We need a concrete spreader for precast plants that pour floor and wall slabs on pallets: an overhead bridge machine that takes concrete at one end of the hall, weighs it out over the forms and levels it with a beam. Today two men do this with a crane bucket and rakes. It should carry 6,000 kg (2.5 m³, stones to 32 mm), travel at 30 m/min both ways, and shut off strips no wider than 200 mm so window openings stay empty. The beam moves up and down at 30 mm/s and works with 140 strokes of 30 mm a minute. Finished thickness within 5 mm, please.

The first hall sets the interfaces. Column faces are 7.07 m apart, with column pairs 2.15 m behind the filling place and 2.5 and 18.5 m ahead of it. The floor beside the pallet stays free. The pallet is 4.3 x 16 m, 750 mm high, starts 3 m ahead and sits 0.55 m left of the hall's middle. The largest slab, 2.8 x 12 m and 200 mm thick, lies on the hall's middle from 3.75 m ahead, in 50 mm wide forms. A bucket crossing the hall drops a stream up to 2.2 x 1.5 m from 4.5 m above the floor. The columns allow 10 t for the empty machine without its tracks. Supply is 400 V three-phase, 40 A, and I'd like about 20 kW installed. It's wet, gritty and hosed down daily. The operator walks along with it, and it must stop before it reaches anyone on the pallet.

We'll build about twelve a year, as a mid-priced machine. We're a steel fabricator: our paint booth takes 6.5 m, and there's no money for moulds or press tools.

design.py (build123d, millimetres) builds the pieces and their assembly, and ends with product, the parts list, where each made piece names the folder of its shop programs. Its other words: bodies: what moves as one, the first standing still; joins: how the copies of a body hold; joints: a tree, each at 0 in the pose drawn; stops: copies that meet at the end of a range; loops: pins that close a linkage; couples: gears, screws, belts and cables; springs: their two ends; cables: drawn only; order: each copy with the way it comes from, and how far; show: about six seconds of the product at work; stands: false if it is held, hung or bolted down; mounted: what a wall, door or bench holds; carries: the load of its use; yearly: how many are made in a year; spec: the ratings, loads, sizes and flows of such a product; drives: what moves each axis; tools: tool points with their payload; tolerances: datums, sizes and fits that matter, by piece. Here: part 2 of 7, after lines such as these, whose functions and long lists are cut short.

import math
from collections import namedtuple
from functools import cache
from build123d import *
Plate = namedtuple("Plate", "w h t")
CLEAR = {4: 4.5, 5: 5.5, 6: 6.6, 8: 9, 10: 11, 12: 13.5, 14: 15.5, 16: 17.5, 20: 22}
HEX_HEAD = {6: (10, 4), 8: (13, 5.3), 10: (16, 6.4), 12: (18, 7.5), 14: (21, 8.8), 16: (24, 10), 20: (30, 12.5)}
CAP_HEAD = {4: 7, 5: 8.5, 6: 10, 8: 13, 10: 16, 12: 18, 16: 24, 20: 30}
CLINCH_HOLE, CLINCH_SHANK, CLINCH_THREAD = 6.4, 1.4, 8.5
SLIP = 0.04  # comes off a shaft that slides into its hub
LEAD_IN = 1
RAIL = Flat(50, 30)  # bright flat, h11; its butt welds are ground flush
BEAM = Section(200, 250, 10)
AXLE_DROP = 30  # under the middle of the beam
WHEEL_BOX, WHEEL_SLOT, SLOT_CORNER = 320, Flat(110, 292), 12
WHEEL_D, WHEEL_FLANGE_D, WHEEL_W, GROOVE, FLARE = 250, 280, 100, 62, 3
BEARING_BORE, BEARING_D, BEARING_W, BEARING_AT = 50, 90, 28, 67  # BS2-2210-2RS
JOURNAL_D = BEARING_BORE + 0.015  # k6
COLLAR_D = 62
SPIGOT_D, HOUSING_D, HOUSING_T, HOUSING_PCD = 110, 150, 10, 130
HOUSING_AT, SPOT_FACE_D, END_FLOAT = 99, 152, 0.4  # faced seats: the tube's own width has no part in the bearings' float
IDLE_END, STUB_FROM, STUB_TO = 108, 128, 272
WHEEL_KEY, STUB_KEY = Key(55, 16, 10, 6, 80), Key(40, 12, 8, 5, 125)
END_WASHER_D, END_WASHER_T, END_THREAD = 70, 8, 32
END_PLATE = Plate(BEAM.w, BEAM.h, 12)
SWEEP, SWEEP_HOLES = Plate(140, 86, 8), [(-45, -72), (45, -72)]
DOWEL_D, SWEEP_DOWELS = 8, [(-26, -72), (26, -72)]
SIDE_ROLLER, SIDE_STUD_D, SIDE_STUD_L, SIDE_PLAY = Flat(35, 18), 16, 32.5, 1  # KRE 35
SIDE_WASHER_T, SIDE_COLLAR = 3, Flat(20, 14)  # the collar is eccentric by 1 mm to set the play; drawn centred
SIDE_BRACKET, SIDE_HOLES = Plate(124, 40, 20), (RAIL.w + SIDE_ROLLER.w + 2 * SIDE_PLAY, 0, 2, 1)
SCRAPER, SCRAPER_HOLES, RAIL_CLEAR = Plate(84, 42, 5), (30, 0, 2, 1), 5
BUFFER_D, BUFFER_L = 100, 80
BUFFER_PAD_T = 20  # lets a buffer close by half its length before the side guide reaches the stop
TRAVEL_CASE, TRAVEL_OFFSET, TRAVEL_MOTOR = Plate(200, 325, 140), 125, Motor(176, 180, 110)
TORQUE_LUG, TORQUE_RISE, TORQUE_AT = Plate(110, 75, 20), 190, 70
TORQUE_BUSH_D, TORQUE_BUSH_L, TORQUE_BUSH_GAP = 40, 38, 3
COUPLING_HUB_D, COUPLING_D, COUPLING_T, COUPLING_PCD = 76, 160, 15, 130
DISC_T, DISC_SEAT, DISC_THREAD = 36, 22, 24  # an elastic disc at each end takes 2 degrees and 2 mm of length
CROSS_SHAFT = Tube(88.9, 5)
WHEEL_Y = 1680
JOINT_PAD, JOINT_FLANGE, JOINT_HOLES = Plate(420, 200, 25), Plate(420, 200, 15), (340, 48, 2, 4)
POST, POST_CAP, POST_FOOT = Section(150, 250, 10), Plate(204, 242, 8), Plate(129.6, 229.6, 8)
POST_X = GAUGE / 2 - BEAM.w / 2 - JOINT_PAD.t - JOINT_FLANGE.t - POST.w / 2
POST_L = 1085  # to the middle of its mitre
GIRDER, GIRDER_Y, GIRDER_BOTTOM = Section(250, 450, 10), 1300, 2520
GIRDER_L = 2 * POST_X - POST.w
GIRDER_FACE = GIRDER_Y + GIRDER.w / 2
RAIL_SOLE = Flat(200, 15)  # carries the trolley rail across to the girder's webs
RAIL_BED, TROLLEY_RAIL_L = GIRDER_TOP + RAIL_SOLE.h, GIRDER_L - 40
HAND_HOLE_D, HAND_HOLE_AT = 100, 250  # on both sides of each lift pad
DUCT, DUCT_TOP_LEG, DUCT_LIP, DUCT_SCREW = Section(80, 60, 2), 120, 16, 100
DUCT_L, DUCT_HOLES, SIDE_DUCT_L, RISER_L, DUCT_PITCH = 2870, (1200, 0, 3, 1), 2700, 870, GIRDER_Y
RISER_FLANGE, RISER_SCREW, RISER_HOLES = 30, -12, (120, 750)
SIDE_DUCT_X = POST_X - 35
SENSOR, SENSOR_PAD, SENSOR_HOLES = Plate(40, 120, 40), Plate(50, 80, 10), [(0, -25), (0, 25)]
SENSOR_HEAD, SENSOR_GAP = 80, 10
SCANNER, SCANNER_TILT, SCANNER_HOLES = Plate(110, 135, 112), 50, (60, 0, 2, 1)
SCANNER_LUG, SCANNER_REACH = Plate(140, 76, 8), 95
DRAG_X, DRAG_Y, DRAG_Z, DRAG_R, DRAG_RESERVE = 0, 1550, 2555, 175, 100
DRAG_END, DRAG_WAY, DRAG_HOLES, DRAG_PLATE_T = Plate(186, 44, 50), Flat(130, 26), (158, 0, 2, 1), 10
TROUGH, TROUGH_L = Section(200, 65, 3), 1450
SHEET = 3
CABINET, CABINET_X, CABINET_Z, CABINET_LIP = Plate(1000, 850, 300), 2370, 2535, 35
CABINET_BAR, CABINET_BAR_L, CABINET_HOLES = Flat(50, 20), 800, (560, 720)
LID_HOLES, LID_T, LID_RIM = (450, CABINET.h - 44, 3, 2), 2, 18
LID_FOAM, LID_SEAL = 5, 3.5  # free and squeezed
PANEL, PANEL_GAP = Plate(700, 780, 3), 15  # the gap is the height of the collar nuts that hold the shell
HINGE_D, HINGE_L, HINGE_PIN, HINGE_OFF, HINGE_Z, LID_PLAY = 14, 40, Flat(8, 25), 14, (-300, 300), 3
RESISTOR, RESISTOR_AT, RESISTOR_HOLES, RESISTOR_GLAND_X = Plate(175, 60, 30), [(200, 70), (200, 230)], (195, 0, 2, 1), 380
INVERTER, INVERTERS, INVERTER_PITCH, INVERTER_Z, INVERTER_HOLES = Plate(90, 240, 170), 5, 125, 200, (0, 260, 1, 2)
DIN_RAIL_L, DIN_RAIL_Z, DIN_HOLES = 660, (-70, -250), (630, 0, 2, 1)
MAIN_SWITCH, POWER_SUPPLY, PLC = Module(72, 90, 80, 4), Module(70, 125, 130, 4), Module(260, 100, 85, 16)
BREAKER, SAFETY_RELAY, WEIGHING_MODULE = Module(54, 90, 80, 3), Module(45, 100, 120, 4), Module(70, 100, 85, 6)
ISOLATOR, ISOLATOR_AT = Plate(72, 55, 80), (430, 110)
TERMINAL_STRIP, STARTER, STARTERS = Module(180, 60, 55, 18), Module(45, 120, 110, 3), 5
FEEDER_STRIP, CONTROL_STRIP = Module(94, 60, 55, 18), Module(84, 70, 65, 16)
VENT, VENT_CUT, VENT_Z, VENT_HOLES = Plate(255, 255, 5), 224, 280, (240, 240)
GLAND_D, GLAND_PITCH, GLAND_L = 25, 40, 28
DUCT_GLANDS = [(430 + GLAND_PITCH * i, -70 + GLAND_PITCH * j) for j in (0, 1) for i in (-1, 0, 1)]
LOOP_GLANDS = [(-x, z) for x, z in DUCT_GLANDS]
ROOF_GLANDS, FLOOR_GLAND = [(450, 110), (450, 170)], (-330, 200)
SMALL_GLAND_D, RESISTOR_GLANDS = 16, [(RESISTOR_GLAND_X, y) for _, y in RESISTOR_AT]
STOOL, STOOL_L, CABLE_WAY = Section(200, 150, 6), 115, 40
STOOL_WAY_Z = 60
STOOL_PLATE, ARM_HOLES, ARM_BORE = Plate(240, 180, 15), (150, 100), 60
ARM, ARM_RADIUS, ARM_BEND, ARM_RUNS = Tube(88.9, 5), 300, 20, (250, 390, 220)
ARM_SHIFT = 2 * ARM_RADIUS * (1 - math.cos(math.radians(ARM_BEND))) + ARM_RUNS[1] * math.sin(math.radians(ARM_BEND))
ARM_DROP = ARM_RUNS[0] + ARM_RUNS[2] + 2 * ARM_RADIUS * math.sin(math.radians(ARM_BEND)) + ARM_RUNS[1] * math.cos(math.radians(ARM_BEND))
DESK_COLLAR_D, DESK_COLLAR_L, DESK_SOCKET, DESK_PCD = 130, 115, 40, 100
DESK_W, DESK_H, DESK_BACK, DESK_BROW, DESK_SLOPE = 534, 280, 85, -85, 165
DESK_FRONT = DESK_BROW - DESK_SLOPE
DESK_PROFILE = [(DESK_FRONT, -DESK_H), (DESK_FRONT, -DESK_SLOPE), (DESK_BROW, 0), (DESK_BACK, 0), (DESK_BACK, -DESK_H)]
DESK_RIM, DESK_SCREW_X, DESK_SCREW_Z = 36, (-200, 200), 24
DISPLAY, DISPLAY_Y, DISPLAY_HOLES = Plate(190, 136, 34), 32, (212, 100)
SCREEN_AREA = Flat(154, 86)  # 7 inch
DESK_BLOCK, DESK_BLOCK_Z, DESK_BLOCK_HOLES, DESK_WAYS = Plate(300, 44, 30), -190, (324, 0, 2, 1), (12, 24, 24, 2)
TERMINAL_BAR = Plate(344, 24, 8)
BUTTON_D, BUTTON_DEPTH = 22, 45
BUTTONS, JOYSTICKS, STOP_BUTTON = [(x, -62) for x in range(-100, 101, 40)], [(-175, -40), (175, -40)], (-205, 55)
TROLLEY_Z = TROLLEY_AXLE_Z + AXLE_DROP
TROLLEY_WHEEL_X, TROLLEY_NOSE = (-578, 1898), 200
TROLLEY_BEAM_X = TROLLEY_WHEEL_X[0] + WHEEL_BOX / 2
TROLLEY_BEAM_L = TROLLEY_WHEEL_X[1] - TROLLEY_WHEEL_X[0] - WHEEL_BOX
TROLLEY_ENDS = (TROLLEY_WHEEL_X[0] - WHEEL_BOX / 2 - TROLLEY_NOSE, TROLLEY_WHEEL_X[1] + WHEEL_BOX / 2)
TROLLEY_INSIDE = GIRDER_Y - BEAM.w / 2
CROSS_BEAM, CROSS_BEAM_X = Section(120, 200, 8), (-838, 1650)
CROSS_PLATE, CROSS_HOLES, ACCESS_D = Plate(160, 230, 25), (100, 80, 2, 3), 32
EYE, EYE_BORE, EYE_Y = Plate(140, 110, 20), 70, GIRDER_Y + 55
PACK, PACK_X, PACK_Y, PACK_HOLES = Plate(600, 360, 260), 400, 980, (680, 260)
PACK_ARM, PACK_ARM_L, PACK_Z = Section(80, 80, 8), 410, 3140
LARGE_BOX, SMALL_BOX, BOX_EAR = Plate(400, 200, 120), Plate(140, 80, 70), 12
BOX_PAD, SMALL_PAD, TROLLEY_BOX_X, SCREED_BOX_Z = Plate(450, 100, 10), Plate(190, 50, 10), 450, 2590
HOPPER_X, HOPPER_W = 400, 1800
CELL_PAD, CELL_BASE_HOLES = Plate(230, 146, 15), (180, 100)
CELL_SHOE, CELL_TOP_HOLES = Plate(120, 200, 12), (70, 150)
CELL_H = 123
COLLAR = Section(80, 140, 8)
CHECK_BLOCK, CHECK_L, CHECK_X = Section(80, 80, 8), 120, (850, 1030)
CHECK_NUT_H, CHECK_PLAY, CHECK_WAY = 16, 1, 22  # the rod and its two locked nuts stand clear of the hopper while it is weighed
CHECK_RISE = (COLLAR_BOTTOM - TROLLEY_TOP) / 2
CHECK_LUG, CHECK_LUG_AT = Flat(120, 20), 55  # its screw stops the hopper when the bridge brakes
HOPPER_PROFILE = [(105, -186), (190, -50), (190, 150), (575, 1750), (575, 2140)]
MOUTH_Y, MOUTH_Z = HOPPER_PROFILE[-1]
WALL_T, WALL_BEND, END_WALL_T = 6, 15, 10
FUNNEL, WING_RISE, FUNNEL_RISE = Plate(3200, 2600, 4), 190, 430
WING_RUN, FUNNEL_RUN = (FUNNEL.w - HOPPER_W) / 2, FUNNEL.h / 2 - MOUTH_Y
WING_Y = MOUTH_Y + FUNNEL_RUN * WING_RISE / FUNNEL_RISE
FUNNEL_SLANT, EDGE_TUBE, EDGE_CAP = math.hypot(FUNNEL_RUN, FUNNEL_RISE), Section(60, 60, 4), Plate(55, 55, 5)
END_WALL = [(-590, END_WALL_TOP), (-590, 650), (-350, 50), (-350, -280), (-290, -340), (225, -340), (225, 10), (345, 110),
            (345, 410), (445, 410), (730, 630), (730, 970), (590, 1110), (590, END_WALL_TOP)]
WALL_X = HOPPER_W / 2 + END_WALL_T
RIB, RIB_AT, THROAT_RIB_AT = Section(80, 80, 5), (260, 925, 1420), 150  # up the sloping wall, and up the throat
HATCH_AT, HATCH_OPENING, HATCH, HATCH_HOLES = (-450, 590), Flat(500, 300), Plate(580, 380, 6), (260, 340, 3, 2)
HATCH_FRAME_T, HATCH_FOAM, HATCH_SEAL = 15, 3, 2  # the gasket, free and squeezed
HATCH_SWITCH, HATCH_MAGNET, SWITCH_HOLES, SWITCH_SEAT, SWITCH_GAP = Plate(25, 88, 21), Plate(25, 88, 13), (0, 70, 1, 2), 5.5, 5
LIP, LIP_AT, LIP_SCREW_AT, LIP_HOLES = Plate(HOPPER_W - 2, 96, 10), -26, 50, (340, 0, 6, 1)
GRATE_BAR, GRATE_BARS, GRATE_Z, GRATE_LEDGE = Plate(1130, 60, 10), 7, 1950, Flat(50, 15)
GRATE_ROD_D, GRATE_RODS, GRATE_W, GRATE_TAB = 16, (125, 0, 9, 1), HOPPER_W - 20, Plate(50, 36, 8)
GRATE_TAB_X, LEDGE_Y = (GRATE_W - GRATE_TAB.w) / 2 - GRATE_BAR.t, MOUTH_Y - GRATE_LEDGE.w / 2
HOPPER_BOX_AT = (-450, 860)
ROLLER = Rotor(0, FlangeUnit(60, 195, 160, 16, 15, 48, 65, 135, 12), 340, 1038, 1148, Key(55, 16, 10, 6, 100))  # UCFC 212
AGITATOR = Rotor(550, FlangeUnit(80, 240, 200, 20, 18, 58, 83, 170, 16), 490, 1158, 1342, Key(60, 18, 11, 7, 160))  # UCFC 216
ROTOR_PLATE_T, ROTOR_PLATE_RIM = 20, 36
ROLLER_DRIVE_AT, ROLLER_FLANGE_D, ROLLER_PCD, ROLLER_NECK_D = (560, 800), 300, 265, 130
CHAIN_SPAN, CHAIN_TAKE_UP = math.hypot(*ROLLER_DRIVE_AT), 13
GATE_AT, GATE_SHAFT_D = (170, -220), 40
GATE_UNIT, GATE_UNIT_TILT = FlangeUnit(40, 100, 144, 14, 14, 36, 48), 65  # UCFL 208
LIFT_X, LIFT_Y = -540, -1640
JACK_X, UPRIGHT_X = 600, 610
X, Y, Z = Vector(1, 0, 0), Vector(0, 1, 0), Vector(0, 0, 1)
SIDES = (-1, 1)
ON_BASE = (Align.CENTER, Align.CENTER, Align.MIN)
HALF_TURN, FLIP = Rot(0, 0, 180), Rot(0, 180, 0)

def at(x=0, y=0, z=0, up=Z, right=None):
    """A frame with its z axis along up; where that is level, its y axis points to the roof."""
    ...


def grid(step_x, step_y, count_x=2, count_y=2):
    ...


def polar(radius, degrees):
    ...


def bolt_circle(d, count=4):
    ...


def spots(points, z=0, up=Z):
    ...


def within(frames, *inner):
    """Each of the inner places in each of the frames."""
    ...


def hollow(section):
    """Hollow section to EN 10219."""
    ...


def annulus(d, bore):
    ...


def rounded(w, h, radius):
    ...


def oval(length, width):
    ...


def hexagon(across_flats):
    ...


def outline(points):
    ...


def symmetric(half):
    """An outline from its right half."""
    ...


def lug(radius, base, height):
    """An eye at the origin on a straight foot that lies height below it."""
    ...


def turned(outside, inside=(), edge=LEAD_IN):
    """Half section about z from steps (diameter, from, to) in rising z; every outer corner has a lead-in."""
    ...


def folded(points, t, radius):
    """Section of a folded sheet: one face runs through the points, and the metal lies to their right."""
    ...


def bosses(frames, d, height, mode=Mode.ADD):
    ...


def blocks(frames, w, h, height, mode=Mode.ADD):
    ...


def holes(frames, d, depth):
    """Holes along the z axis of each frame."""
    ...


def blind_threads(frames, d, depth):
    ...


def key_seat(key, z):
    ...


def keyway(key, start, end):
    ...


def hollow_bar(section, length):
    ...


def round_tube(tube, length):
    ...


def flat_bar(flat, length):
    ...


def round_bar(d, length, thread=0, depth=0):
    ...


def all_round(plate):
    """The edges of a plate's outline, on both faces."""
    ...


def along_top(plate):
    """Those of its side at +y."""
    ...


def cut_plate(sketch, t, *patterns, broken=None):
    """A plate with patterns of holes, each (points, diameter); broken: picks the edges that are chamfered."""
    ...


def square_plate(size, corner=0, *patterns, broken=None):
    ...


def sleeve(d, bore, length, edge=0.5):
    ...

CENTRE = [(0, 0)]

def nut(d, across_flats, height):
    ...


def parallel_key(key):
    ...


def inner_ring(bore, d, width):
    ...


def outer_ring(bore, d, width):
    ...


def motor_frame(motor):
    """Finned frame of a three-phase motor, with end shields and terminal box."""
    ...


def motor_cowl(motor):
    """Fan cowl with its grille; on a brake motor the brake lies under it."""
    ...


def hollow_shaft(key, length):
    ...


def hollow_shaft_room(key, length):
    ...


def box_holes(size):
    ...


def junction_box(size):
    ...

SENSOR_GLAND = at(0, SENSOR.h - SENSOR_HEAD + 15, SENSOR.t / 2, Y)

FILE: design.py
def make_limit_switch():
    """Its head looks along -y."""
    with BuildPart() as part:
        extrude(Pos(0, SENSOR.h / 2 - SENSOR_HEAD) * rounded(SENSOR.w, SENSOR.h, 4), SENSOR.t)
        bosses([SENSOR_GLAND * FLIP], 16, 15)
        holes(spots(SENSOR_HOLES), CLEAR[5], SENSOR.t)
        holes(spots(SENSOR_HOLES, 8), 12, SENSOR.t)
    return part.part


# ================================================================ Wheel sets and travel drives
def make_wheel_box():
    """A length of the beam's section along z, with the axle along x through the origin. Its seats are finished once the beam is welded."""
    with BuildPart() as part:
        extrude(Pos(0, AXLE_DROP) * hollow(BEAM), WHEEL_BOX / 2, both=True)
        side = at(-BEAM.w / 2, up=X)
        holes([side], SPIGOT_D, BEAM.w)
        holes([at(end * HOUSING_AT, up=end * X) for end in SIDES], SPOT_FACE_D, BEAM.wall)
        mouths = part.edges().filter_by(GeomType.CIRCLE).filter_by(lambda edge: abs(edge.radius - SPIGOT_D / 2) < 0.01).group_by(Axis.X)
        chamfer(mouths[0] + mouths[-1], LEAD_IN)
        holes(within([side], *spots(bolt_circle(HOUSING_PCD))), 10, BEAM.w)
        extrude(at(0, AXLE_DROP - BEAM.h / 2, up=Y) * rounded(*WHEEL_SLOT, SLOT_CORNER), BEAM.wall, mode=Mode.SUBTRACT)
    return part.part


def make_wheel():
    bore, tread, flange, side = WHEEL_KEY.shaft / 2, WHEEL_D / 2, WHEEL_FLANGE_D / 2, WHEEL_W / 2
    half = [(tread, GROOVE / 2), (flange, GROOVE / 2 + FLARE), (flange, side - 3), (flange - 3, side), (bore + LEAD_IN, side), (bore, side - LEAD_IN)]
    with BuildPart() as part:
        revolve(Plane.XZ * outline(half + [(r, -z) for r, z in reversed(half)]), Axis.Z)
        keyway(WHEEL_KEY, -side, side)
    return part.part


def axle(stubs):
    """Wheel axle with a keyed stub on each of the sides named."""
    def end(side):
        steps = [(JOURNAL_D, BEARING_AT, STUB_FROM), (STUB_KEY.shaft - SLIP, STUB_FROM, STUB_TO - 1)] if side in stubs else [(JOURNAL_D, BEARING_AT, IDLE_END)]
        return steps if side > 0 else [(d, -far, -near) for d, near, far in reversed(steps)]

    with BuildPart() as part:
        middle = [(COLLAR_D, -BEARING_AT, -WHEEL_W / 2), (WHEEL_KEY.shaft - SLIP, -WHEEL_W / 2, BEARING_AT)]
        revolve(turned(end(-1) + middle + end(1)), Axis.Z)
        key_seat(WHEEL_KEY, 0)
        for side in stubs:
            key_seat(STUB_KEY, side * (STUB_FROM + STUB_TO) / 2)
            blind_threads([at(z=side * (STUB_TO - 1), up=-side * Z)], 16, END_THREAD)
    return part.part


def make_idle_axle():
    return axle(())


def make_drive_axle():
    return axle((1,))


def make_through_axle():
    return axle(SIDES)


def make_wheel_key():
    return parallel_key(WHEEL_KEY)


def make_stub_key():
    return parallel_key(STUB_KEY)


def make_wheel_spacer():
    return sleeve(COLLAR_D + 1, WHEEL_KEY.shaft + 0.2, BEARING_AT - WHEEL_W / 2)


def make_wheel_bearing_inner():
    return inner_ring(BEARING_BORE, BEARING_D, BEARING_W)


def make_wheel_bearing_outer():
    return outer_ring(BEARING_BORE, BEARING_D, BEARING_W)


def make_bearing_housing():
    """Its flange lies on z = 0; the shoulder touches the outer ring only."""
    mouth = BEARING_AT - 1 - HOUSING_AT
    shoulder = BEARING_AT + BEARING_W + END_FLOAT / 2 - HOUSING_AT
    with BuildPart() as part:
        revolve(turned([(SPIGOT_D - 2 * SLIP, mouth, 0), (HOUSING_D, 0, HOUSING_T)],
                       [(BEARING_D, mouth, shoulder), (BEARING_D - 10, shoulder, shoulder + 3), (BEARING_BORE + 3, shoulder + 3, HOUSING_T)]), Axis.Z)
        holes(spots(bolt_circle(HOUSING_PCD)), CLEAR[10], HOUSING_T)
    return part.part


def make_end_plate():
    return cut_plate(Pos(0, AXLE_DROP) * rounded(END_PLATE.w, END_PLATE.h, 2 * BEAM.wall), END_PLATE.t, (SWEEP_HOLES, 10), (SWEEP_DOWELS, DOWEL_D))


def make_rail_sweep():
    """Clears the rail by 5 mm, and its horns keep the wheel from leaving it."""
    bottom = -WHEEL_D / 2 - 18
    with BuildPart() as part:
        extrude(Pos(0, bottom + SWEEP.h / 2) * rounded(SWEEP.w, SWEEP.h, 8), SWEEP.t)
        extrude(Pos(0, bottom) * rounded(GROOVE + 6, 46, 5), SWEEP.t, mode=Mode.SUBTRACT)
        holes(spots(SWEEP_HOLES), CLEAR[10], SWEEP.t)
        holes(spots(SWEEP_DOWELS), DOWEL_D, SWEEP.t)
    return part.part


def make_sweep_dowel():
    """Two take the side rollers' thrust in shear. Sweep and end plate are screwed together before painting, reamed through both, and marked as a pair."""
    with BuildPart() as part:
        revolve(turned([(DOWEL_D + 0.01, 0, END_PLATE.t + SWEEP.t)], edge=0.5), Axis.Z)  # m6
    return part.part


SCRAPER_SEAT = at(0, SIDE_BRACKET.h / 2, SIDE_BRACKET.t / 2, Y)


def make_side_roller_bracket():
    with BuildPart() as part:
        extrude(rounded(SIDE_BRACKET.w, SIDE_BRACKET.h, 3), SIDE_BRACKET.t)
        holes(spots(grid(*SIDE_HOLES)), SIDE_COLLAR.w, SIDE_BRACKET.t)  # H7
        blind_threads(within([SCRAPER_SEAT], *spots(grid(*SCRAPER_HOLES), up=-Z)), 6, 14)
    return part.part


def make_rail_scraper():
    """Wipes grout off the rail ahead of the side rollers."""
    top = SIDE_BRACKET.t / 2
    with BuildPart() as part:
        extrude(Pos(0, top - SCRAPER.h / 2) * rounded(SCRAPER.w, SCRAPER.h, 4), SCRAPER.t)
        blocks([at(0, -top - RAIL_CLEAR - RAIL.h / 2)], RAIL.w + 3 * SIDE_PLAY, RAIL.h + 3 * SIDE_PLAY, SCRAPER.t, Mode.SUBTRACT)
        holes(spots(grid(*SCRAPER_HOLES)), CLEAR[6], SCRAPER.t)
    return part.part


def side_roller_race(play):
    start, end = 1, 1 + SIDE_ROLLER.h
    return [(27 + play, start, start + 3 - play / 2), (30 + play, start + 3 - play / 2, end - 3 + play / 2), (27 + play, end - 3 + play / 2, end)]


def make_side_roller_stud():
    with BuildPart() as part:
        (collar, _, neck), *race_steps = side_roller_race(0)
        revolve(turned([(SIDE_STUD_D, -SIDE_STUD_L, -SIDE_COLLAR.h), (SIDE_COLLAR.w, -SIDE_COLLAR.h, 0), (collar, 0, neck), *race_steps], edge=0.5), Axis.Z)
        extrude(at(z=race_steps[-1][2]) * hexagon(8), -6, mode=Mode.SUBTRACT)
    return part.part


def make_side_roller():
    bore = side_roller_race(0.1)
    with BuildPart() as part:
        revolve(turned([(SIDE_ROLLER.w, bore[0][1], bore[-1][2])], bore, 0.5), Axis.Z)
    return part.part


def make_side_roller_nut():
    return nut(SIDE_STUD_D, 24, 8)


def make_side_roller_washer():
    return cut_plate(annulus(30, 17), SIDE_WASHER_T)


def make_buffer_pad():
    return cut_plate(annulus(BUFFER_D, 12), BUFFER_PAD_T)


def make_buffer():
    with BuildPart() as part:
        waist = BUFFER_D - 10
        revolve(turned([(BUFFER_D, 0, 20), (waist, 20, 26), (BUFFER_D, 26, 54), (waist, 54, 60), (BUFFER_D, 60, BUFFER_L)], edge=3), Axis.Z)
        bosses([at(up=-Z)], 12, 16)
    return part.part


def make_travel_gear_case():
    """Parallel-shaft gear unit; z = 0 is the shoulder of the axle."""
    with BuildPart() as part:
        extrude(at(0, TRAVEL_OFFSET / 2, 2, right=Y) * oval(TRAVEL_CASE.h, TRAVEL_CASE.w), TRAVEL_CASE.t)
        fillet(part.edges().filter_by(Plane.XY), 10)
        extrude(at(0, TRAVEL_OFFSET / 2, 60, right=Y) * oval(TRAVEL_CASE.h + 12, TRAVEL_CASE.w + 12), 20)
        torque_boss = at(0, TORQUE_RISE, TORQUE_AT - STUB_FROM)
        bosses([torque_boss], 44, STUB_FROM - TORQUE_AT + 2)
        holes([torque_boss], 16, END_THREAD)
        hollow_shaft_room(STUB_KEY, STUB_TO - STUB_FROM)
    return part.part


def make_travel_hollow_shaft():
    return hollow_shaft(STUB_KEY, STUB_TO - STUB_FROM)


def make_travel_motor():
    return motor_frame(TRAVEL_MOTOR)


def make_travel_brake():
    return motor_cowl(TRAVEL_MOTOR)


ENCODER_PLUG = at(0, 42, 15, Y)  # M12


def make_travel_encoder():
    with BuildPart() as part:
        revolve(turned([(58, 0, 30)], edge=2), Axis.Z)
        bosses([ENCODER_PLUG * FLIP], 14, 22)
    return part.part


def make_torque_lug():
    rise = TORQUE_RISE - AXLE_DROP - BEAM.h / 2
    return cut_plate(lug(TORQUE_LUG.h - rise, TORQUE_LUG.w, rise), TORQUE_LUG.t, (CENTRE, TORQUE_BUSH_D))


def make_torque_bush():
    """Its bolt clamps the inner sleeve to the gear case. The rubber takes the torque, and lets the case follow its axle."""
    with BuildPart() as part:
        near, far = TORQUE_BUSH_GAP, TORQUE_BUSH_L - TORQUE_BUSH_GAP
        revolve(turned([(24, 0, near), (TORQUE_BUSH_D + 0.08, near, far), (24, far, TORQUE_BUSH_L)], [(16.2, 0, TORQUE_BUSH_L)], 0.5), Axis.Z)
    return part.part


def make_end_washer():
    return cut_plate(annulus(END_WASHER_D, CLEAR[16]), END_WASHER_T)


def make_coupling_hub():
    length = STUB_TO - STUB_FROM
    with BuildPart() as part:
        revolve(turned([(COUPLING_HUB_D, 0, length - COUPLING_T), (COUPLING_D, length - COUPLING_T, length)], [(STUB_KEY.shaft, 0, length)]), Axis.Z)
        keyway(STUB_KEY, 0, length)
        holes(spots(bolt_circle(COUPLING_PCD), length - COUPLING_T), 12, COUPLING_T)
    return part.part


DISC_TURN = Rot(0, 0, 45)
DISC_SLEEVES = within([DISC_TURN], *spots(bolt_circle(COUPLING_PCD), DISC_T, -Z))


def make_coupling_disc():
    """Rubber ring with eight bonded sleeves, bolted in turn to the hub and to the shaft's flange."""
    with BuildPart() as part:
        revolve(turned([(COUPLING_D, 0, DISC_T)], [(END_WASHER_D + 10, 0, DISC_T)], 3), Axis.Z)
        holes(spots(bolt_circle(COUPLING_PCD)), CLEAR[12], DISC_T)
        holes(spots(bolt_circle(COUPLING_PCD), DISC_SEAT), CAP_HEAD[12] + 2, DISC_T)
        holes(DISC_SLEEVES, 12, DISC_THREAD)
    return part.part


def make_shaft_flange():
    """It has no pilot, so that the shaft comes out sideways between its discs."""
    return cut_plate(annulus(COUPLING_D, END_WASHER_D), COUPLING_T, (bolt_circle(COUPLING_PCD), CLEAR[12]))


def make_cross_shaft():
    return round_tube(CROSS_SHAFT, 2 * (GIRDER_Y - STUB_TO - DISC_T - COUPLING_T))


# ================================================================ Bridge
DUCT_SCREWS = [x for x, _ in grid(*DUCT_HOLES)]
GIRDER_SCREW_Y = GIRDER_FACE + DUCT.h - DUCT_SCREW
HAND_HOLES = [LIFT_X + pad * JACK_X + side * HAND_HOLE_AT for pad in SIDES for side in SIDES]


def make_carriage_beam():
    return hollow_bar(BEAM, 2 * WHEEL_Y - WHEEL_BOX)


def make_joint_pad():
    return square_plate(JOINT_PAD, 10, (grid(*JOINT_HOLES), 20))


def make_joint_flange():
    return square_plate(JOINT_FLANGE, 10, (grid(*JOINT_HOLES), CLEAR[20]))


def girder_tube(screws, hand_holes):
    with BuildPart() as part:
        extrude(hollow(GIRDER), GIRDER_L / 2, both=True)
        holes([at(GIRDER_Y - GIRDER_SCREW_Y, -GIRDER.h / 2, z, Y) for z in screws], 8, GIRDER.wall)
        for z in hand_holes:
            holes([at(-GIRDER.w / 2, 0, z, X)], HAND_HOLE_D, GIRDER.wall)
    return part.part


def make_front_girder():
    return girder_tube([side * DUCT_L / 2 + x for side in SIDES for x in DUCT_SCREWS], HAND_HOLES)


def make_rear_girder():
    return girder_tube([0, -2 * DUCT_PITCH], [])


def make_hand_hole_plug():
    with BuildPart() as part:
        revolve(turned([(HAND_HOLE_D + 0.4, -14, 0), (HAND_HOLE_D + 14, 0, 3)]), Axis.Z)
        holes([at(z=-11)], HAND_HOLE_D - 6, 14)
    return part.part


def make_rail_sole():
    return flat_bar(RAIL_SOLE, TROLLEY_RAIL_L)


def make_trolley_rail():
    return flat_bar(RAIL, TROLLEY_RAIL_L)


def make_hanger_post():
    with BuildPart() as part:
        extrude(hollow(POST), POST_L + POST.w)
        split(bisect_by=Plane((0, 0, POST_L), z_dir=Z - X), keep=Keep.BOTTOM)
        holes([at(RISER_SCREW, -POST.h / 2, z, Y) for z in RISER_HOLES], 8, POST.h)
    return part.part


def make_post_cap():
    return square_plate(POST_CAP, 18)


def make_post_foot():
    return square_plate(POST_FOOT, POST.wall, ([(SIDE_DUCT_X - POST_X, 0)], 8))


def duct(length, screws, windows=()):
    """Cable duct along z, open to +x; its screws lie on x = 0 and its top on y = 0."""
    web, floor = -DUCT_SCREW, -DUCT.w
    lip = web + DUCT.h + 5
    with BuildPart() as part:
        profile = [(lip, floor + DUCT_LIP), (lip, floor), (web, floor), (web, 0), (web + DUCT_TOP_LEG, 0)]
        extrude(folded(profile, DUCT.wall, 2 * DUCT.wall), length / 2, both=True)
        holes([at(0, 0, z, -Y) for z in screws], CLEAR[8], DUCT.wall)
        for z in windows:
            extrude(at(web + DUCT.h / 2 + 3, 0, z, -Y) * rounded(44, 60, 10), DUCT.wall, mode=Mode.SUBTRACT)
    return part.part


def make_front_duct():
    return duct(DUCT_L, DUCT_SCREWS, [side * (DUCT_L - DUCT.w) / 2 for side in SIDES])


def make_side_duct():
    return duct(SIDE_DUCT_L, [side * DUCT_PITCH for side in SIDES])


def make_riser_duct():
    """Lies on y = 0, with its screws on x = 0."""
    near = DUCT_L - DUCT.w - POST_X - RISER_SCREW
    with BuildPart() as part:
        profile = [(near - RISER_FLANGE, DUCT.wall), (near, DUCT.wall), (near, DUCT.h), (near + DUCT.w, DUCT.h), (near + DUCT.w, 0)]
        extrude(folded(profile, DUCT.wall, 2 * DUCT.wall), RISER_L / 2, both=True)
        holes([at(0, 0, z - RISER_L / 2, Y) for z in RISER_HOLES], CLEAR[8], DUCT.wall)
    return part.part


def make_obstacle_sensor_lug():
    blank = Pos(SCANNER_LUG.w / 2 - SCANNER_REACH, 0) * rounded(SCANNER_LUG.w, SCANNER_LUG.h, 3)
    return cut_plate(blank, SCANNER_LUG.t, ([polar(x, -SCANNER_TILT) for x, _ in grid(*SCANNER_HOLES)], CLEAR[5]))


OBSTACLE_PLUG = at(-SCANNER.w / 2 - 14, 30, SCANNER.t / 2, -X)  # M12


def make_obstacle_sensor():
    """Lies on its side and looks along x; the conical window is at -y."""
    window = SCANNER.h / 3
    with BuildPart() as part:
        neck = at(0, window - SCANNER.h / 2, SCANNER.t / 2, Y)
        extrude(neck * rounded(SCANNER.w, SCANNER.t, 12), SCANNER.h - window)
        with Locations(neck * FLIP):
            Cone(40, 52, window, align=ON_BASE)
        bosses([OBSTACLE_PLUG * FLIP], 14, 14)
        holes(spots(grid(*SCANNER_HOLES)), 5, 10)
    return part.part


TROUGH_FLOOR, TROUGH_REACH = -DRAG_END.h / 2 - TROUGH.wall, DRAG_Y - GIRDER_FACE


def make_chain_trough():
    """Its lip is welded to the girder."""
    side, top = TROUGH.w / 2, TROUGH_FLOOR + TROUGH.h
    with BuildPart() as part:
        extrude(folded([(TROUGH_REACH, top), (side, top), (side, TROUGH_FLOOR), (-side, TROUGH_FLOOR), (-side, top)], TROUGH.wall, TROUGH.wall), TROUGH_L)
    return part.part


def chain_end_plate(corners):
    with BuildPart() as part:
        extrude(outline(corners), DRAG_PLATE_T)
        extrude(rounded(DRAG_WAY.w + 2, DRAG_WAY.h + 2, 5), DRAG_PLATE_T, mode=Mode.SUBTRACT)
        holes(spots(grid(*DRAG_HOLES)), 6, DRAG_PLATE_T)
    return part.part


def make_trough_end():
    top = TROUGH_FLOOR + TROUGH.h
    return chain_end_plate([(-TROUGH.w / 2, TROUGH_FLOOR), (TROUGH_REACH, TROUGH_FLOOR), (TROUGH_REACH, top + TROUGH.h), (-TROUGH.w / 2, top)])


def make_tow_bracket():
    """Reaches down from the wheel beam, past the limit flags."""
    side, beam, middle = DRAG_END.w / 2, DRAG_Y - GIRDER_Y - BEAM.w / 2, TROLLEY_Z - DRAG_Z - 2 * DRAG_R
    return chain_end_plate([(-side, TROUGH_FLOOR), (side, TROUGH_FLOOR), (side, middle - 115), (beam, middle - 80), (beam, middle + 40), (side, middle + 40), (-side, -TROUGH_FLOOR)])


def make_energy_chain_end():
    with BuildPart() as part:
        extrude(rounded(DRAG_END.w, DRAG_END.h, 4), DRAG_END.t)
        extrude(rounded(*DRAG_WAY, 4), DRAG_END.t, mode=Mode.SUBTRACT)
        holes(spots(grid(*DRAG_HOLES)), CLEAR[6], DRAG_END.t)
        holes(spots(grid(*DRAG_HOLES), DRAG_PLATE_T), CAP_HEAD[6] + 2, DRAG_END.t)
    return part.part


# ================================================================ Cabinet
RESISTOR_SCREWS = [(x + u, y) for x, y in RESISTOR_AT for u, _ in grid(*RESISTOR_HOLES)]


def make_cabinet_bar():
    with BuildPart() as part:
        Box(CABINET_BAR.w, CABINET_BAR.h, CABINET_BAR_L)
        holes([at(0, -CABINET_BAR.h / 2, side * CABINET_HOLES[1] / 2, Y) for side in SIDES], 10, CABINET_BAR.h)
    return part.part


def make_cabinet_shell():
    """Floor, back and roof in one; the back lies on y = 0."""
    top, depth = CABINET.h / 2, CABINET.t
    with BuildPart() as part:
        profile = [(depth, CABINET_LIP - top), (depth, -top), (0, -top), (0, top), (depth, top), (depth, top - CABINET_LIP)]
        extrude(Plane.YZ * folded(profile, SHEET, SHEET), CABINET.w / 2, both=True)
        holes([at(x, 0, z, Y) for x, z in grid(*CABINET_HOLES)], CLEAR[10], SHEET)
        holes([at(x, 0, z, Y) for x, z in DUCT_GLANDS + LOOP_GLANDS] + spots(ROOF_GLANDS, top, -Z) + [at(*FLOOR_GLAND, -top)], GLAND_D + 0.5, SHEET)
        holes(spots(RESISTOR_GLANDS, top, -Z), SMALL_GLAND_D + 0.5, SHEET)
        holes([at(*ISOLATOR_AT, -top)], BUTTON_D + 0.5, SHEET)
        holes([at(x, depth, z, -Y) for x, z in grid(*LID_HOLES)] + spots(RESISTOR_SCREWS, top, -Z), CLINCH_HOLE, SHEET)
    return part.part


def make_cabinet_side():
    with BuildPart() as part:
        extrude(rounded(CABINET.t, CABINET.h, 2 * SHEET), SHEET)
        extrude(Pos(0, VENT_Z) * rounded(VENT_CUT, VENT_CUT, 3), SHEET, mode=Mode.SUBTRACT)
        holes(within([at(0, VENT_Z)], *spots(grid(*VENT_HOLES))), CLINCH_HOLE, SHEET)
    return part.part


def filter_grille(depth):
    """Louvred front on z = 0; its housing reaches that deep into the cabinet."""
    with BuildPart() as part:
        extrude(rounded(VENT.w, VENT.h, 8), VENT.t)
        extrude(rounded(VENT_CUT - 1, VENT_CUT - 1, 6), -depth)
        holes([at(up=-Z)], VENT_CUT - 12, depth)
        blocks(spots(grid(0, 14, 1, 15)), VENT_CUT - 12, 10, VENT.t, Mode.SUBTRACT)
        holes(spots(grid(*VENT_HOLES)), CLEAR[5], VENT.t)
    return part.part


FAN_PLUG = at(92, 92, -105, -Z)


def make_filter_fan():
    return filter_grille(-FAN_PLUG.position.Z)


def make_outlet_filter():
    return filter_grille(20)


def make_cabinet_lid():
    """Its folded sides keep it flat on the gasket."""
    side = CABINET.w / 2 + SHEET + LID_PLAY
    with BuildPart() as part:
        extrude(Plane.XZ * folded([(side, -LID_RIM), (side, 0), (-side, 0), (-side, -LID_RIM)], LID_T, LID_T), CABINET.h / 2, both=True)
        holes(spots(grid(*LID_HOLES)), CLEAR[5], LID_T)
    return part.part


def make_lid_gasket():
    with BuildPart() as part:
        extrude(rounded(CABINET.w + 2 * SHEET, CABINET.h, 6), LID_FOAM)
        extrude(rounded(CABINET.w - 30, CABINET.h - 2 * CABINET_LIP, 6), LID_FOAM, mode=Mode.SUBTRACT)
        holes(spots(grid(*LID_HOLES)), 10.5, LID_FOAM)
    return part.part


def make_lid_spacer():
    return cut_plate(annulus(10, 5.3), LID_SEAL)


def make_hinge_pin_half():
    """Its flag is welded to the cabinet's side; the pin stands on z = 0."""
    with BuildPart() as part:
        revolve(turned([(HINGE_D, -HINGE_L, 0), (HINGE_PIN.w, 0, HINGE_PIN.h)]), Axis.Z)
        blocks([at(HINGE_OFF / 2, -3.5, 2 - HINGE_L)], HINGE_OFF, 5, HINGE_L - 4)
    return part.part


def make_hinge_socket_half():
    """Its flag is welded to the lid's rim."""
    reach = HINGE_OFF - LID_PLAY - LID_T
    with BuildPart() as part:
        revolve(turned([(HINGE_D, 0, HINGE_L)]), Axis.Z)
        blocks([at(reach / 2, 3.5, 2)], reach, 5, HINGE_L - 4)
        holes([at()], HINGE_PIN.w + 0.2, HINGE_PIN.h + 2)
    return part.part


RESISTOR_LEAD = at(RESISTOR.w / 2, 18, RESISTOR.t / 2, X)


def make_braking_resistor():
    with BuildPart() as part:
        Box(*RESISTOR, align=ON_BASE)
        extrude(rounded(RESISTOR_HOLES[0] + 20, RESISTOR.h - 20, 4), 4)
        blocks(spots(grid(0, 9, 1, 6), RESISTOR.t - 3), RESISTOR.w, 4, 3, Mode.SUBTRACT)  # fins
        holes(spots(grid(*RESISTOR_HOLES)), CLEAR[5], 4)
    return part.part


ISOLATOR_IN, ISOLATOR_OUT = (at(x, 0, ISOLATOR.t) for x in (20, -20))


def make_isolator():
    """Stands on the cabinet's floor; its neck reaches down through it."""
    with BuildPart() as part:
        extrude(rounded(ISOLATOR.w, ISOLATOR.h, 4), ISOLATOR.t)
        bosses([at(up=-Z)], BUTTON_D, 16)
    return part.part


def make_isolator_handle():
    with BuildPart() as part:
        extrude(rounded(66, 66, 6), 6)
        Cylinder(30, 20, align=ON_BASE)
        extrude(oval(58, 14), 38)
        holes([at()], BUTTON_D, 16)
        holes([at(18, -7, 29, Y)], 8, 14)  # for a padlock
    return part.part


INVERTER_AT = [(x, INVERTER_Z) for x, _ in grid(INVERTER_PITCH, 0, INVERTERS, 1)]
INVERTER_SCREWS = [(x + u, y + v) for x, y in INVERTER_AT for u, v in grid(*INVERTER_HOLES)]
DIN_SCREWS = [(x, z) for z in DIN_RAIL_Z for x, _ in grid(*DIN_HOLES)]


def make_mounting_panel():
    return square_plate(PANEL, 6, (grid(*CABINET_HOLES), CLEAR[10]), (INVERTER_SCREWS + DIN_SCREWS, CLINCH_HOLE))


def make_cabinet_nut():
    with BuildPart() as part:
        extrude(hexagon(HEX_HEAD[10][0]), PANEL_GAP)
        bosses([at()], 22, 4)
        holes([at()], 10, PANEL_GAP)
    return part.part


def make_inverter():
    with BuildPart() as part:
        extrude(rounded(INVERTER.w, INVERTER.h, 5), INVERTER.t)
        extrude(rounded(INVERTER.w - 20, INVERTER.h + 40, 5), 4)
        blocks([at(0, 60, INVERTER.t)], 60, 80, 8)  # keypad
        blocks(spots(grid(14, 0, 5, 1), 12), 7, INVERTER.h, 45, Mode.SUBTRACT)  # heat sink
        holes(spots(grid(*INVERTER_HOLES)), CLEAR[5], 4)
    return part.part


def make_din_rail():
    """Top-hat rail EN 60715, 35 x 7.5."""
    with BuildPart() as part:
        half = [(13.5, 0), (13.5, 6.5), (17.5, 6.5), (17.5, 7.5), (12.5, 7.5), (12.5, 1)]
        extrude(Plane.YZ * symmetric(half), DIN_RAIL_L / 2, both=True)
        holes(spots(grid(*DIN_HOLES)), CLEAR[5], 1)
    return part.part


def rail_module(width, height, depth, ways):
    """A module that clips on the top-hat rail, with a row of terminals above and below."""
    with BuildPart() as part:
        half = [(17.55, 7.5), (17.55, 6.45), (17, 6.45), (17.55, 4), (19, 4), (19, 7.5), (height / 2, 7.5),
                (height / 2, depth - 20), (height / 2 - 18, depth - 20), (height / 2 - 18, depth)]
        extrude(Plane.YZ * symmetric(half), width / 2, both=True)
        holes(spots(grid(width / ways, height - 18, ways, 2), depth - 20, -Z), min(5, width // ways - 1), 6)
    return part.part


def make_main_switch():
    return rail_module(*MAIN_SWITCH)


def make_inverter_breaker():
    return rail_module(*BREAKER)


def make_power_supply():
    return rail_module(*POWER_SUPPLY)


def make_plc():
    return rail_module(*PLC)


def make_safety_relay():
    return rail_module(*SAFETY_RELAY)


def make_weighing_module():
    return rail_module(*WEIGHING_MODULE)


def make_motor_starter():
    return rail_module(*STARTER)


def make_terminal_strip():
    return rail_module(*TERMINAL_STRIP)


def make_feeder_strip():
    return rail_module(*FEEDER_STRIP)


def make_control_strip():
    return rail_module(*CONTROL_STRIP)


def cable_gland(d, bore):
    with BuildPart() as part:
        revolve(turned([(d, -11, 0), (d + 3, 0, GLAND_L)]), Axis.Z)
        extrude(hexagon(d + 4), 6)
        holes([at(z=-11)], bore, GLAND_L + 11)
    return part.part


def make_cable_gland():
    return cable_gland(GLAND_D, 17)


def make_small_gland():
    return cable_gland(SMALL_GLAND_D, 8)


def make_gland_nut():
    return nut(GLAND_D, 30, 5)


def make_small_gland_nut():
    return nut(SMALL_GLAND_D, 22, 5)


# ================================================================ Control desk
DESK_BLOCK_AT = at(0, DESK_BACK - SHEET - TERMINAL_BAR.t, DESK_BLOCK_Z, -Y)
DESK_PANEL = at(0, DESK_BROW - DESK_SLOPE / 2, -DESK_SLOPE / 2, Z - Y)


def make_arm_stool():
    with BuildPart() as part:
        extrude(hollow(STOOL), STOOL_L)
        holes([at(STOOL.w / 2, 0, STOOL_WAY_Z, -X)], CABLE_WAY, STOOL.wall)
    return part.part


def make_stool_plate():
    return square_plate(STOOL_PLATE, 12, (grid(*ARM_HOLES), 12), (CENTRE, ARM_BORE))


def make_arm_flange():
    return square_plate(STOOL_PLATE, 12, (grid(*ARM_HOLES), CLEAR[12]), (CENTRE, ARM_BORE))


def arm_line():
    """Corners of the desk arm's centre line, (x, z) from its top."""
    tangent = ARM_RADIUS * math.tan(math.radians(ARM_BEND / 2))
    return [(0, 0), (0, -ARM_RUNS[0] - tangent), (ARM_SHIFT, ARM_RUNS[2] + tangent - ARM_DROP), (ARM_SHIFT, -ARM_DROP)]


def make_desk_arm():
    with BuildPart() as part:
        with BuildLine(Plane.XZ) as path:
            FilletPolyline(*arm_line(), radius=ARM_RADIUS)
        sweep(annulus(ARM.d, ARM.d - 2 * ARM.wall), path.line)
    return part.part


def make_desk_collar():
    floor = DESK_COLLAR_L - DESK_SOCKET
    with BuildPart() as part:
        revolve(turned([(DESK_COLLAR_D, 0, DESK_COLLAR_L)], [(ARM_BORE, 0, floor), (ARM.d + 0.6, floor, DESK_COLLAR_L)]), Axis.Z)
        blind_threads(spots(bolt_circle(DESK_PCD)), 8, 18)
    return part.part

def make_desk_shell():
    with BuildPart() as part:
        extrude(Plane.YZ * folded(DESK_PROFILE, SHEET, SHEET), DESK_W / 2, both=True)
        holes([at(up=-Z)], ARM_BORE, SHEET)
        holes(spots(bolt_circle(DESK_PCD), up=-Z), CLEAR[8], SHEET)
        holes([at(x, DESK_FRONT, DESK_SCREW_Z - DESK_H, Y) for x in DESK_SCREW_X], CLEAR[5], DESK_BACK - DESK_FRONT)
        holes(within([DESK_PANEL], *spots(BUTTONS + JOYSTICKS + [STOP_BUTTON], -SHEET)), BUTTON_D + 0.5, SHEET)  # IEC 60947-5-1
        screen = DESK_PANEL * at(0, DISPLAY_Y, -SHEET)
        extrude(screen * rounded(DISPLAY.w + 2, DISPLAY.h + 2, 2), SHEET, mode=Mode.SUBTRACT)
        holes(within([screen], *spots(grid(*DISPLAY_HOLES))), CLINCH_HOLE, SHEET)
    return part.part


def make_desk_side():
    with BuildPart() as part:
        extrude(outline(DESK_PROFILE), SHEET)
        fillet(part.edges().filter_by(Axis.Z).sort_by(Axis.Y)[2:], 2 * SHEET)
    return part.part


def make_desk_floor():
    front, back = DESK_FRONT + SHEET, DESK_BACK - SHEET
    with BuildPart() as part:
        extrude(Plane.YZ * folded([(back, DESK_RIM), (back, 0), (front, 0), (front, DESK_RIM)], SHEET, SHEET), DESK_W / 2 - 4, both=True)
        holes([at(x, front, DESK_SCREW_Z, Y) for x in DESK_SCREW_X], CLINCH_HOLE, back - front)
    return part.part


def make_terminal_bar():
    return square_plate(TERMINAL_BAR, 3, (grid(*DESK_BLOCK_HOLES), 4))


def make_desk_terminals():
    with BuildPart() as part:
        Box(*DESK_BLOCK, align=ON_BASE)
        extrude(rounded(DESK_BLOCK_HOLES[0] + 16, 20, 4), 5)
        holes(spots(grid(*DESK_BLOCK_HOLES)), CLEAR[4], 5)
        holes(spots(grid(*DESK_WAYS), DESK_BLOCK.t, -Z), 3, 4)
    return part.part


def make_display():
    with BuildPart() as part:
        extrude(rounded(DISPLAY.w + 38, DISPLAY.h + 16, 5), 5)
        blocks([at(up=-Z)], *DISPLAY)
        blocks([at(z=4)], *SCREEN_AREA, 1, Mode.SUBTRACT)
        holes(spots(grid(*DISPLAY_HOLES)), CLEAR[5], 5)
    return part.part


def panel_control(*head):
    """A 22 mm control with its contact block behind the panel; head: its steps above the bezel."""
    with BuildPart() as part:
        revolve(turned([(18, -BUTTON_DEPTH, -16), (BUTTON_D, -16, 0), (30, 0, 7), *head]), Axis.Z)
    return part.part


def make_push_button():
    return panel_control((22, 7, 12))


def make_joystick():
    return panel_control((20, 7, 22), (9, 22, 52), (22, 52, 76))


def make_stop_button():
    return panel_control((20, 7, 24), (40, 24, 40))


def make_button_nut():
    return nut(BUTTON_D, 27, 6)


# ================================================================ Trolley
def trolley_member(length, joint):
    """Its outer wall lies at -x; the screws of the cross beam go in through it."""
    with BuildPart() as part:
        extrude(hollow(BEAM), length)
        pattern = within([at(-BEAM.w / 2, 0, joint, X, Z)], *spots(grid(*CROSS_HOLES)))
        holes(pattern, CLEAR[16], BEAM.w)
        holes(pattern, ACCESS_D, BEAM.wall)
    return part.part


def make_trolley_beam():
    return trolley_member(TROLLEY_BEAM_L, CROSS_BEAM_X[1] - TROLLEY_BEAM_X)


def make_trolley_nose():
    return trolley_member(TROLLEY_NOSE, CROSS_BEAM_X[0] - TROLLEY_ENDS[0])


def make_cross_beam():
    return hollow_bar(CROSS_BEAM, 2 * (TROLLEY_INSIDE - CROSS_PLATE.t))


def make_cross_plate():
    return square_plate(CROSS_PLATE, 10, (grid(*CROSS_HOLES), 16), (CENTRE, 30))


def make_lifting_eye():
    return cut_plate(lug(EYE.h / 2, EYE.w, EYE.h / 2), EYE.t, (CENTRE, EYE_BORE))


def make_cell_pad():
    return square_plate(CELL_PAD, 8, (grid(*CELL_BASE_HOLES), 12))


def make_cell_shoe():
    return square_plate(CELL_SHOE, 8, (grid(*CELL_TOP_HOLES), CLEAR[12]))


CELL_GLAND = at(45, 42, 58, Y)


def make_load_cell():
    """Double-ended shear beam on two piers, with the saddle and top plate over its middle."""
    with BuildPart() as part:
        extrude(rounded(CELL_PAD.w - 10, CELL_PAD.h - 10, 8), 12)
        blocks(spots(grid(150, 0, 2, 1)), 36, 56, 45)
        bosses([at(-95, 0, 58, X)], 48, 190)
        blocks([at(z=26)], 44, 76, CELL_H - 30)
        extrude(at(z=CELL_H) * rounded(CELL_SHOE.w, CELL_SHOE.h, 8), -16)
        bosses([CELL_GLAND * FLIP], 14, 42)
        holes(spots(grid(*CELL_BASE_HOLES)), CLEAR[12], 12)
        holes(spots(grid(*CELL_TOP_HOLES), CELL_H, -Z), 12, 16)
    return part.part


def check_tube(hole):
    with BuildPart() as part:
        extrude(hollow(CHECK_BLOCK), CHECK_L)
        holes([at(-CHECK_BLOCK.w / 2, 0, CHECK_RISE, X)], hole, CHECK_BLOCK.w)
    return part.part


def make_check_post():
    return check_tube(16)


def make_check_block():
    return check_tube(CHECK_WAY)


def make_check_nut():
    with BuildPart() as part:
        extrude(hexagon(24), CHECK_NUT_H)
        bosses([at()], 34.5, 3)
        holes([at()], 16, CHECK_NUT_H)
    return part.part


def make_check_lug():
    return cut_plate(lug(22, CHECK_LUG.w, CHECK_RISE), CHECK_LUG.h, (CENTRE, 16))


def make_check_screw_nut():
    return nut(16, 24, 8)


def make_pack_arm():
    with BuildPart() as part:
        extrude(hollow(PACK_ARM), PACK_ARM_L)
        holes([at(0, PACK_ARM.h / 2, TROLLEY_INSIDE - PACK_Y + side * PACK_HOLES[1] / 2, -Y) for side in SIDES], 8, PACK_ARM.wall)
    return part.part


PACK_PORTS = [at(x, -PACK.h / 2 + 10, PACK.t + 50, -Y) for x in (170, 230)]
PACK_GLAND = at(-120, PACK.h / 2 - 5, PACK.t + 115, Y)
DUMP_PLUG = at(200, 130, PACK.t + 174, Y)


def make_power_pack():
    """Tank with motor and pump, safety block with dump and charging valves and filler on its lid, and the accumulator at its end."""
    with BuildPart() as part:
        extrude(rounded(PACK.w, PACK.h, 25), PACK.t)
        extrude(rounded(PACK_HOLES[0] + 50, PACK_HOLES[1] + 50, 10), 8)
        revolve(at(-280, 20, PACK.t + 115, X) * turned([(200, 0, 100), (184, 100, 300), (220, 300, 320), (110, 320, 430)], edge=6),
                Axis((0, 20, PACK.t + 115), X))
        blocks([at(-90, 20, PACK.t)], 160, 140, 60)
        blocks([PACK_GLAND * at(z=-20, up=-Z)], 100, 100, 70)
        blocks([at(200, -30, PACK.t)], 120, 230, 150)
        blocks([at(200, y, PACK.t + 150) for y in (25, -85)], 46, 70, 48)
        bosses([DUMP_PLUG * FLIP], 42, 70)
        bottle = Vector(-PACK.w / 2 - 90, 0)
        revolve(Pos(bottle) * turned([(168, 8, 540)], edge=40), Axis(bottle, Z))
        blocks([at(*bottle + X * 45)], 110, 60, 200)
        bosses([at(-220, -135, PACK.t)], 60, 50)
        bosses([port * FLIP for port in PACK_PORTS + [PACK_GLAND]], 28, 30)
        holes(spots(grid(*PACK_HOLES)), CLEAR[8], 8)
    return part.part


def make_box_pad():
    return square_plate(BOX_PAD, 6, (box_holes(LARGE_BOX), 6))


def make_screed_box_pad():
    return square_plate(SMALL_PAD, 6, (box_holes(SMALL_BOX), 6))


def make_junction_box():
    return junction_box(LARGE_BOX)


def make_screed_box():
    return junction_box(SMALL_BOX)


# ================================================================ Hopper
def wall_face(leg):
    """The outside of that leg of the rear wall: y runs up it from its lower end, z points out."""
    low, high = (Vector(0, *point) for point in HOPPER_PROFILE[leg:leg + 2])
    out = (high - low).normalized().cross(X)
    return at(*(low + out * WALL_T), out, -X)


NOSE, THROAT, SLOPE = wall_face(0), wall_face(1), wall_face(2)
GATE_UNIT_HOLES = [polar(side * GATE_UNIT.pitch / 2, GATE_UNIT_TILT) for side in SIDES]


def make_hopper_wall():
    with BuildPart() as part:
        extrude(Plane.YZ * folded(HOPPER_PROFILE, WALL_T, WALL_BEND), HOPPER_W / 2, both=True)
        extrude(SLOPE * Pos(*HATCH_AT) * rounded(*HATCH_OPENING, 30), -WALL_T, mode=Mode.SUBTRACT)
        holes(within([NOSE * Pos(0, LIP_SCREW_AT)], *spots(grid(*LIP_HOLES), up=-Z)), 6, WALL_T)
    return part.part


def plate_screws(rotor):
    return bolt_circle(rotor.opening + ROTOR_PLATE_RIM, 8)


def end_wall(blank, *patterns):
    for rotor in (ROLLER, AGITATOR):
        patterns += ([(0, rotor.z)], rotor.opening), ([(y, rotor.z + z) for y, z in plate_screws(rotor)], 8)
    return cut_plate(blank, END_WALL_T, *patterns, ([GATE_AT], GATE_SHAFT_D + 2),
                     ([(GATE_AT[0] + y, GATE_AT[1] + z) for y, z in GATE_UNIT_HOLES], CLEAR[GATE_UNIT.hole]), broken=all_round)


def make_left_end_wall():
    """The roller's gearmotor slides in slots to tighten the chain."""
    pull = Vector(*ROLLER_DRIVE_AT).normalized()
    middle = Vector(*ROLLER_DRIVE_AT) + pull * CHAIN_TAKE_UP / 2
    with BuildSketch() as blank:
        Polygon(*END_WALL, align=None)
        for points, d in ((CENTRE, ROLLER_NECK_D + 1), (bolt_circle(ROLLER_PCD), CLEAR[12])):
            with Locations(middle), Locations(*points):
                SlotCenterToCenter(CHAIN_TAKE_UP, d, rotation=X.get_angle(pull), mode=Mode.SUBTRACT)
    return end_wall(blank.sketch)


def make_right_end_wall():
    return end_wall(outline(END_WALL), ([(HOPPER_BOX_AT[0], HOPPER_BOX_AT[1] + z) for z, _ in box_holes(LARGE_BOX)], 6))


def make_wall_rib():
    return hollow_bar(RIB, HOPPER_W)


def make_collar_bearer():
    return hollow_bar(COLLAR, 2 * GIRDER_Y - COLLAR.w)


def make_collar_bar():
    return hollow_bar(COLLAR, 2 * (WALL_X + COLLAR.w))


def make_collar_cap():
    return square_plate(Plate(COLLAR.w - 8, COLLAR.h - 8, 5), 12)


def make_funnel_plate():
    return cut_plate(symmetric([(HOPPER_W / 2, 0), (FUNNEL.w / 2, FUNNEL_SLANT * WING_RISE / FUNNEL_RISE), (FUNNEL.w / 2, FUNNEL_SLANT)]), FUNNEL.t, broken=along_top)


def make_funnel_edge_tube():
    """Carries the free edge of the plate from rim to rim."""
    return hollow_bar(EDGE_TUBE, FUNNEL.w - 2 * EDGE_CAP.t)


def make_edge_tube_cap():
    return square_plate(EDGE_CAP, 6)


def make_funnel_wing():
    return cut_plate(symmetric([(MOUTH_Y, 0), (WING_Y, math.hypot(WING_RUN, WING_RISE))]), FUNNEL.t)


def make_funnel_rim():
    return cut_plate(symmetric([(WING_Y, 0), (FUNNEL.h / 2, FUNNEL_RISE - WING_RISE)]), FUNNEL.t, broken=along_top)


def make_grate_bar():
    return square_plate(GRATE_BAR, 4, (grid(*GRATE_RODS), GRATE_ROD_D + 0.4))


def make_grate_rod():
    return round_bar(GRATE_ROD_D, GRATE_W - 6)


def make_grate_tab():
    return square_plate(GRATE_TAB, 3, (CENTRE, 14))


def make_grate_ledge():
    with BuildPart() as part:
        Box(*GRATE_LEDGE, HOPPER_W, align=ON_BASE)
        holes([at(0, GRATE_LEDGE.h / 2, HOPPER_W / 2 + side * GRATE_TAB_X, -Y) for side in SIDES], 10, GRATE_LEDGE.h)
    return part.part


MAGNET_AT, SWITCH_PLUG = Pos((HATCH.w - HATCH_MAGNET.w) / 2, 0), at(0, HATCH_SWITCH.h / 2 + 14, HATCH_SWITCH.t / 2, Y)


def hatch_ring(t, hole):
    with BuildPart() as part:
        extrude(rounded(HATCH.w, HATCH.h, 20), t)
        extrude(rounded(*HATCH_OPENING, 30), t, mode=Mode.SUBTRACT)
        holes(spots(grid(*HATCH_HOLES)), hole, t)
    return part.part


def make_hatch_frame():
    return hatch_ring(HATCH_FRAME_T, 10)


def make_hatch_gasket():
    return hatch_ring(HATCH_FOAM, 20.5)


def make_hatch_washer():
    """Lies in the gasket and limits its squeeze."""
    return cut_plate(annulus(20, 10.5), HATCH_SEAL)
